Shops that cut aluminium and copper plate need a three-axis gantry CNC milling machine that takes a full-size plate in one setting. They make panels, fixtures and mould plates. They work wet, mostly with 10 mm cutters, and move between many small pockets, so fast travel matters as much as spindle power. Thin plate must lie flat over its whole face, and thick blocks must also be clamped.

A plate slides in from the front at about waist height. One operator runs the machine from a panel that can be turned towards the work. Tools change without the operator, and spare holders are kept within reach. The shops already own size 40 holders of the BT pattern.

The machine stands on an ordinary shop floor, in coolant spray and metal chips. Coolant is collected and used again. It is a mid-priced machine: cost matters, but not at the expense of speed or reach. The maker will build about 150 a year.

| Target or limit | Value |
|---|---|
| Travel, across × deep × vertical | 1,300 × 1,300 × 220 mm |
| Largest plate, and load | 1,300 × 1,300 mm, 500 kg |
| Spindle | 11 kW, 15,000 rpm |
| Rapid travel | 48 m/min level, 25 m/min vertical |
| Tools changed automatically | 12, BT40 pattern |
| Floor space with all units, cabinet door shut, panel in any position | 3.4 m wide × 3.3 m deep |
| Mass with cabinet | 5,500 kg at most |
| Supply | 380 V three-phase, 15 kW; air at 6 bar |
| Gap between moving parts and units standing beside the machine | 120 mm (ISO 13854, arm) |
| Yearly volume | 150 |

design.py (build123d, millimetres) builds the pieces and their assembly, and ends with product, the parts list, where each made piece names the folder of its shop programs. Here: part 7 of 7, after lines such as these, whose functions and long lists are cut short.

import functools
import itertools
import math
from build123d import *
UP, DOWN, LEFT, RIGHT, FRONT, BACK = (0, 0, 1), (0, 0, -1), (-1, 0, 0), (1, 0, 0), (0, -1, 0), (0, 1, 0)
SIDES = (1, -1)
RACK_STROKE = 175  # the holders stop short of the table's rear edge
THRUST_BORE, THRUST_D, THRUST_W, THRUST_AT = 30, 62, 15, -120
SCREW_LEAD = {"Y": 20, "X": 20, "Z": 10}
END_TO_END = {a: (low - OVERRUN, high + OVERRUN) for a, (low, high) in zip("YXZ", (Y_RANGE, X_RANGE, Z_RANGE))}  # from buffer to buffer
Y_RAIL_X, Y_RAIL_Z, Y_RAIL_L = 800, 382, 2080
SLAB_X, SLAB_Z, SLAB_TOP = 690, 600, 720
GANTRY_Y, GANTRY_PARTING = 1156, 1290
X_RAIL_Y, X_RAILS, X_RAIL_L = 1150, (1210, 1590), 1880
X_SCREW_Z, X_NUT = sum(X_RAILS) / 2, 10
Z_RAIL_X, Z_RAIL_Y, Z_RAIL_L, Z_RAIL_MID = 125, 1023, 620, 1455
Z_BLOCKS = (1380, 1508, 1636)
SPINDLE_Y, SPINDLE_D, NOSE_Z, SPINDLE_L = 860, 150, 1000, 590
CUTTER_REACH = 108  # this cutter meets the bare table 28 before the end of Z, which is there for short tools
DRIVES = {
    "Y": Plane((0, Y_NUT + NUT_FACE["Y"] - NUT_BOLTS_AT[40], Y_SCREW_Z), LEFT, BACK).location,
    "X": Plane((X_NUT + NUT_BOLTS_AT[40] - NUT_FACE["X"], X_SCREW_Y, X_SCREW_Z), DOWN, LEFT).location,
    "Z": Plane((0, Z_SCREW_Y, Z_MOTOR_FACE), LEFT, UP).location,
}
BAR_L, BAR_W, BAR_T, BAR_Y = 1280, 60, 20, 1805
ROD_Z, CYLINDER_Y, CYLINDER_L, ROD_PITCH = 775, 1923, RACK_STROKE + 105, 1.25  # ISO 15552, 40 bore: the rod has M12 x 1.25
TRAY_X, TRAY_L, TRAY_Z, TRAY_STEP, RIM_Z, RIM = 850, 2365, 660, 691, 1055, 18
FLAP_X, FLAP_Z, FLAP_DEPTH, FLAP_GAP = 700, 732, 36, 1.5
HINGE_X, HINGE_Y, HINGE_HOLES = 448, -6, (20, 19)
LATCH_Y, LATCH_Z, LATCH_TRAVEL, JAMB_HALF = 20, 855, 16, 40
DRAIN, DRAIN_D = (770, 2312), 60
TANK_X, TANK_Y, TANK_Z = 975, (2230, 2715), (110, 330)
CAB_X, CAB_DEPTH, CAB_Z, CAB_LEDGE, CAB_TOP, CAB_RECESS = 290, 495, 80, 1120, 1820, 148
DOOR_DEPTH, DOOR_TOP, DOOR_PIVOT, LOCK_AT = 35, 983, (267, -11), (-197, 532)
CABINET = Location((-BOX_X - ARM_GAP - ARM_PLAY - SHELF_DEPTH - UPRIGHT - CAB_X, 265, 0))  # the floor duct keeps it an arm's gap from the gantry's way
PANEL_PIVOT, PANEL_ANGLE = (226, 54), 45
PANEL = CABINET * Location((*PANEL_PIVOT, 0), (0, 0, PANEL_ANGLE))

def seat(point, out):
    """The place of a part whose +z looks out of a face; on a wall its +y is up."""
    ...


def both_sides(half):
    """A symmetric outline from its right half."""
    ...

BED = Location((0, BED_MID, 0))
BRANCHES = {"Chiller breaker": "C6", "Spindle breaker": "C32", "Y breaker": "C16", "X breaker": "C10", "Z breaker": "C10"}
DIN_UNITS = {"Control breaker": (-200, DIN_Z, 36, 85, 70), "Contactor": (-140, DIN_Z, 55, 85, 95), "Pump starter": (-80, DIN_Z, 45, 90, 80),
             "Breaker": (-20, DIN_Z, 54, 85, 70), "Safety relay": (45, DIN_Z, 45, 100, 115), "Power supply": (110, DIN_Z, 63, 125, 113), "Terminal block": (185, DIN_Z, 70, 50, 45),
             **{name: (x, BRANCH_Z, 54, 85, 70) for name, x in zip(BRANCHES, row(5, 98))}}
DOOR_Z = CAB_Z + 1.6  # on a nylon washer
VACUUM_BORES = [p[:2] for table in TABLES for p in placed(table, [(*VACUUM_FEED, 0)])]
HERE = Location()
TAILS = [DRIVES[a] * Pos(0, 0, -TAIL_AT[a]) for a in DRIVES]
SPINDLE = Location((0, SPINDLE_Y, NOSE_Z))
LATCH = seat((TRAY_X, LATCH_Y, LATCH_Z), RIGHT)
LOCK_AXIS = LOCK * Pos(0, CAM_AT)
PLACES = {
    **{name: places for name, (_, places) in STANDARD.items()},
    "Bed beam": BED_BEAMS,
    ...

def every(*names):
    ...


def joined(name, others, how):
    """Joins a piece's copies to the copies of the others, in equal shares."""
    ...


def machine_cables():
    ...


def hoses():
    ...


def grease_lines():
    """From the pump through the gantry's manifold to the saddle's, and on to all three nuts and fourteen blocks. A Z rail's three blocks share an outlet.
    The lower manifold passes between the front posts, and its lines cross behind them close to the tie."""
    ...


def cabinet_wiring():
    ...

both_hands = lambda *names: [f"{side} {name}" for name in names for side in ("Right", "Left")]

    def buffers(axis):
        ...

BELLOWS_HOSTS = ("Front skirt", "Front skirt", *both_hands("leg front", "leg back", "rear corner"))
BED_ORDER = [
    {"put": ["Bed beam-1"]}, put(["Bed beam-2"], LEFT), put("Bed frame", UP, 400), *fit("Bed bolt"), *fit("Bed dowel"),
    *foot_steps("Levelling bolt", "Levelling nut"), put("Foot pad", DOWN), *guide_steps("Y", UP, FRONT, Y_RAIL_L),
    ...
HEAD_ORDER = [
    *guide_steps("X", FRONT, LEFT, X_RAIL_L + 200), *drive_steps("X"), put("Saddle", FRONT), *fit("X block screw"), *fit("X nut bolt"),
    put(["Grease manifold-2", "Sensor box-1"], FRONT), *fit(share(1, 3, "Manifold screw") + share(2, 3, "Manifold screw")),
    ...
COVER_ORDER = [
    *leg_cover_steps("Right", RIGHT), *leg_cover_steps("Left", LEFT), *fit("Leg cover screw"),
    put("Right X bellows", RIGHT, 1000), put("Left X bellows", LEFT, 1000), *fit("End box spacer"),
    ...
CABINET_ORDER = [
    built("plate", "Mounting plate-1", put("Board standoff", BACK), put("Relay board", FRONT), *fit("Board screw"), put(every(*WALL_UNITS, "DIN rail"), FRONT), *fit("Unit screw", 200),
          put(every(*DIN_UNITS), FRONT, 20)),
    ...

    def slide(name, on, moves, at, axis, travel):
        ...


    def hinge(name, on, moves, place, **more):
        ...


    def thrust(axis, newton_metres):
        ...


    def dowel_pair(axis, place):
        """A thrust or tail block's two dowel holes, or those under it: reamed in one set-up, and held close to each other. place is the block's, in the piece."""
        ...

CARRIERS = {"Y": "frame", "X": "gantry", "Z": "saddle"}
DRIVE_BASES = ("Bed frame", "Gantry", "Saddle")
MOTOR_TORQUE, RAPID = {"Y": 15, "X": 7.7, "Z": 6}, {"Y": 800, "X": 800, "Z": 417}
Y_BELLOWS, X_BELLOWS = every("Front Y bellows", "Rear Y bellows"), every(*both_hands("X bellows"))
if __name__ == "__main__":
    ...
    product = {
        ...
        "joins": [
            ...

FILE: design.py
            ["Tool holder-1", "Spindle shaft-1", "snap"],  # disc springs draw the holder into the taper by its pull stud, and air lets it go
            *joined("Slab plug", "Slab", "glue"), *joined("Flap lip", "Flap", "glue"),
            *[["Tray sealant-1", host, "glue"] for host in every("Slab", "Tray sill", *both_hands("tray side", "tray tail"))],
            ["Air blast switch-1", "Rocker plate-1", "snap"],
            *[[*pair, "weld"] for side in ("Right", "Left") for pair in itertools.pairwise(every("Tray front", f"{side} tray side", f"{side} tray tail", "Tray rear"))],
            *[join for name, host in (*itertools.product(("Bellows guide", "Bellows rail"), ("tray side", "tray tail")), ("Drain spout", "tray tail"))
              for join in joined(name, tuple(both_hands(host)), "weld")],
            *joined("Flap jamb", "Tray front", "weld"),
            *[[sill, host, "weld"] for sill, end, part in zip(every("Tray sill"), ("Tray front", "Tray rear"), ("tray side", "tray tail")) for host in every(end, *both_hands(part))],
            *joined("Bellows ledge", "Side skirt", "weld"), *joined("Bellows cleat", tuple(both_hands("end box")), "weld"),
            ["Port pocket-1", "Front skirt-1", "weld"], *[[corner, "Rear panel-1", "weld"] for corner in every(*both_hands("rear corner"))],
            *joined("Tank leg", "Tank", "weld"), *joined("Tank screen", "Tank", "rests"), *joined("Tank lid", "Tank", "rests"),
            *[[f"{side} leg {half}-1", f"{side} leg cover-1", "weld"] for side in ("Right", "Left") for half in ("front", "back")],
            *[[f"{side} splash pan-1", f"{side} end box-1", "weld"] for side in ("Right", "Left")],
            *[[side, "Head roof-1", "weld"] for side in every(*both_hands("head side"), "Roof tongue")],
            *[[copy, side, "weld"] for copy in every("Cabinet shell", "Cabinet floor", "Cabinet roof", "Door frame") for side in every(*both_hands("cabinet side"))],
            *[[copy, "Right cabinet side-1", "weld"] for copy in every("Switch pocket", "Shelf upright")],
            *[[copy, "Cabinet shell-1", "weld"] for copy in every("Cabinet floor", "Cabinet roof")], ["Cabinet brow-1", "Cabinet roof-1", "weld"],
            *[["Door frame-1", host, "weld"] for host in every("Cabinet floor", "Cabinet brow")], *joined("Door lining", "Cabinet door", "weld"), *joined("Door gasket", "Door lining", "glue"),
            *[[shelf, upright, "weld"] for shelf in every("Tool shelf", "Tray shelf") for upright in every("Shelf upright")],
            *joined("Foot nut", "Cabinet floor", "weld"), *joined("Eye nut", "Eye plate", "weld"), *joined("Stop plate", "Panel box", "weld"),
            *joined("Eye plate", "Cabinet roof", "weld"), *joined("Eye plate", tuple(both_hands("cabinet side")), "weld"),
            *[[f"{name}-1", every("DIN rail")[name in BRANCHES], "snap"] for name in DIN_UNITS],
            *joined("Grommet", ("Cabinet roof", "Panel back"), "snap"), *joined("Harness grommet", "Cabinet floor", "snap"),
            *joined("Rear grommet", "Rear panel", "snap"), *joined("Trough grommet", "Cable trough", "snap"),
            *[join for name, host in (
                ("Flap nut", "Flap"), ("Sill nut", "Tray front"), ("Y bellows nut", BELLOWS_HOSTS), ("X bellows nut", tuple(both_hands("head side"))), ("Latch nut", ("Tray front", "Right tray side")),
                ("Corner stud", tuple(both_hands("corner"))), ("Service nut", "Rear panel"), ("Pump nut", "Tank lid"), ("Trough nut", "Chain trough"),
                ("Duct nut", "Cable trough"), ("Head front nut", tuple(both_hands("head side"))), ("Head back nut", "Head roof"), ("Plate stud", "Cabinet shell"),
                ("Earth stud", ("Cabinet shell", "Cabinet door")), ("Board standoff", "Mounting plate"), ("Door pivot nut", "Cabinet brow"), ("Hinge plate nut", "Cabinet roof"),
                ("Panel back nut", "Panel box"), ("Floor duct nut", "Floor duct"), ("Cheek nut", "Head back"), ("Roof nut", "Roof tongue"), ("Lifting nut", "Head front"))
              for join in joined(name, host, "press")],
        ],
        # The bed is bolted up with its rail seats parallel, the spindle clamps in line on a 150 mandrel, and each motor bracket in line with its rails;
        # then the dowel holes are reamed through both pieces
        "tolerances": {
            "together": [["Bed frame", "Bed beam"], ["Z slide", "Spindle clamp"], *[[base, "Motor bracket"] for base in DRIVE_BASES]],
            "Thrust block": dowel_pair("Y", HERE), "Tail block": dowel_pair("Z", HERE),
            **{base: dowel_pair(axis, origin.inverse() * tail) for axis, base, origin, tail in zip(DRIVES, DRIVE_BASES, (BED, HERE, HERE), TAILS)},
        },
        "joints": [
            slide("Y", "frame", "gantry", (Y_RAIL_X, GANTRY_Y, Y_RAIL_Z), BACK, END_TO_END["Y"]),
            slide("X", "gantry", "saddle", (0, X_RAIL_Y, X_SCREW_Z), RIGHT, END_TO_END["X"]),
            slide("Z", "saddle", "slide", (0, Z_RAIL_Y, Z_BLOCKS[1]), UP, END_TO_END["Z"]),
            *[hinge(f"{axis} screw", carrier, f"{axis} screw", DRIVES[axis] * Pos(0, 0, THRUST_AT)) for axis, carrier in CARRIERS.items()],
            hinge("spindle", "slide", "spindle", SPINDLE),
            slide("rack", "frame", "rack", (0, BAR_Y, ROD_Z), FRONT, (0, RACK_STROKE)),
            {**slide("bolt", "frame", "bolt", LATCH.position, RIGHT, (0, LATCH_TRAVEL)), "holds_by": ["Latch bolt-1", "Latch-1"]},
            hinge("flap", "frame", "flap", seat((0, HINGE_Y, FLAP_Z), RIGHT), range=[0, 181], after={"bolt": LATCH_TRAVEL}, holds_by="hand"),
            hinge("door", "frame", "door", CABINET * Pos(*DOOR_PIVOT, DOOR_Z), range=[0, 138], after={"lock": 90}),
            hinge("lock", "door", "cam", LOCK_AXIS, range=[0, 90], holds_by=["Lock spindle-1", "Door lock-1"]),
            hinge("panel", "frame", "panel", PANEL * Pos(0, 0, CAB_LEDGE), range=[-PANEL_ANGLE, PANEL_ANGLE], holds_by=["Friction washer-1", "Panel hinge-1"]),
        ],
        "stops": [{"joint": "panel", "at": s * PANEL_ANGLE, "between": ["Panel stop-1", "Panel hinge-1"]} for s in SIDES]
        + [{"joint": axis, "at": end, "between": [f"{axis} ball nut-1", buffer]}
           for axis, from_motor in zip(DRIVES, (-1, 1, -1)) for end, buffer in zip(END_TO_END[axis][::from_motor], buffers(axis))],
        "couples": [{"follows": f"{axis} screw", "drive": axis, "ratio": hand * 360 / SCREW_LEAD[axis], "between": [f"{axis} ball screw-1", f"{axis} ball nut-1"], "unit": True}
                    for axis, hand in zip(DRIVES, (-1, 1, -1))],
        # Chains roll and bellows fold between their two bodies, and none comes taut within the travel
        "slings": [*[[copy, "frame", "gantry"] for copy in (*Y_BELLOWS, "Y chain-1")], *[[copy, "gantry", "saddle"] for copy in (*X_BELLOWS, "X chain-1")]],
        "drives": [
            *[{"joint": axis, "by": every(f"{axis} servo", f"{axis} rotor"), "rated": thrust(axis, torque), "peak": thrust(axis, 2.5 * torque), "speed": RAPID[axis], "brake": axis == "Z"}
              for axis, torque in MOTOR_TORQUE.items()],
            {"joint": "spindle", "by": every("Spindle", "Spindle shaft"), "rated": 7, "peak": 10, "speed": 15000 * 6},
            {"joint": "rack", "by": every("Rack cylinder", "Piston rod"), "rated": 630, "peak": 750, "speed": 300},
        ],
        "tools": [{"on": "Tool holder-1", "at": [0, SPINDLE_Y, NOSE_Z - CUTTER_REACH], "payload_kg": 5}],
        "carries": [{"on": every("Vacuum plate"), "newtons": 4900}],
        # 380 V, 3 phases, 40 A, in 6 mm2: gland, main switch, D40 breaker, line filter, contactor, and along the branch breakers.
        #   C32: spindle inverter (25 A, 4 mm2 to it and on to the spindle). C16, C10, C10: Y, X and Z drives (42, 30 and 21 A peak; 2.5 mm2 to each,
        #   and an orange power and a green encoder cable on to each servo). C6: oil chiller (3 A), which runs whenever the contactor is in.
        #   Also from the contactor: pump starter (2 A). Ahead of it, by the C6 control breaker: the power supply.
        # Earth: from the gland to the cabinet's stud; from there to the door and the terminal block; from that to the bed. Motor and chiller cables carry their own.
        # 24 V, 10 A, from the power supply: control, safety relay, fan, sensors. From the safety relay's instant contacts: the dump valve, and the relay board,
        #   which switches pump starter, drawbar, air blast, rack valve and grease pump through the terminal block, and the Z brake through the Z power cable.
        # Inputs, through the terminal block to the control: Y and X limit switches and slow-down switches, each pair in series, which also go to the drives'
        #   stop and speed-limit inputs; tool setter; rack reed switches; air pressure; the chiller's flow and fault contact, without which the spindle can't start;
        #   and by way of the saddle's sensor box the Z switches, the spindle's drawbar and heat sensors, and the two buttons on the shroud.
        # The stop button opens both channels of the safety relay (stop category 1). At once it cuts the relay board and the dump valve, so that the Z brake falls,
        #   the pump stops and rack and drawbar lose their air, and it has the drives and the inverter brake at full torque (Y in 62 mm, the spindle in 3 s).
        #   After 4 s its delayed contacts take away their torque and drop the contactor.
        # Air, 6 bar: the regulator feeds the spindle's air seal and, through the dump valve, three valves for drawbar, blast nozzle and rack.
        #   A throttle in each of the rack cylinder's ports holds the rack to 0.3 m/s.
        # Coolant: 28 l/min through 10 m of 12 mm bore and two 5 mm jets, behind 2 mm screens and the pump's strainer.
        "cables": machine_cables() + cabinet_wiring() + hoses() + grease_lines(),
        "order": BED_ORDER + HEAD_ORDER + COVER_ORDER + CABINET_ORDER,
        "show": [
            {"move": {"X": -320, "Y": -280, "Z": 50, "spindle": 720}, "seconds": 1},
            {"move": {"Z": -135, "spindle": 1800}, "seconds": 0.8},
            {"move": {"X": 320, "spindle": 3240}, "seconds": 1, "steady": True},
            {"move": {"Y": 250, "spindle": 4680}, "seconds": 1, "steady": True},
            {"move": {"X": -320, "Y": -100, "spindle": 6120}, "seconds": 1, "steady": True},
            {"move": {"Z": 0, "spindle": 7200}, "seconds": 0.6},
            {"move": {"X": 0, "Y": 0, "rack": RACK_STROKE}, "seconds": 0.8},
        ],
        "spec": {
            "grams": 4700000 + 130000,
            "volts": 380, "watts": 15000,
            "flows": [*[{"of": "air", "bar": 1, "in": list((port * Pos(0, 0, -4)).position), "out": [x, y, SLAB_Z - 18], "bore": 8} for port, (x, y) in zip(PLACES["Port strainer"], VACUUM_BORES)],
                      *[{"of": "water", "bar": 0, "in": [x, y, TRAY_Z - 5], "out": [x, y, TANK_Z[1] + 22], "bore": 50} for x, y in both_sides([DRAIN])]],
        },
    }
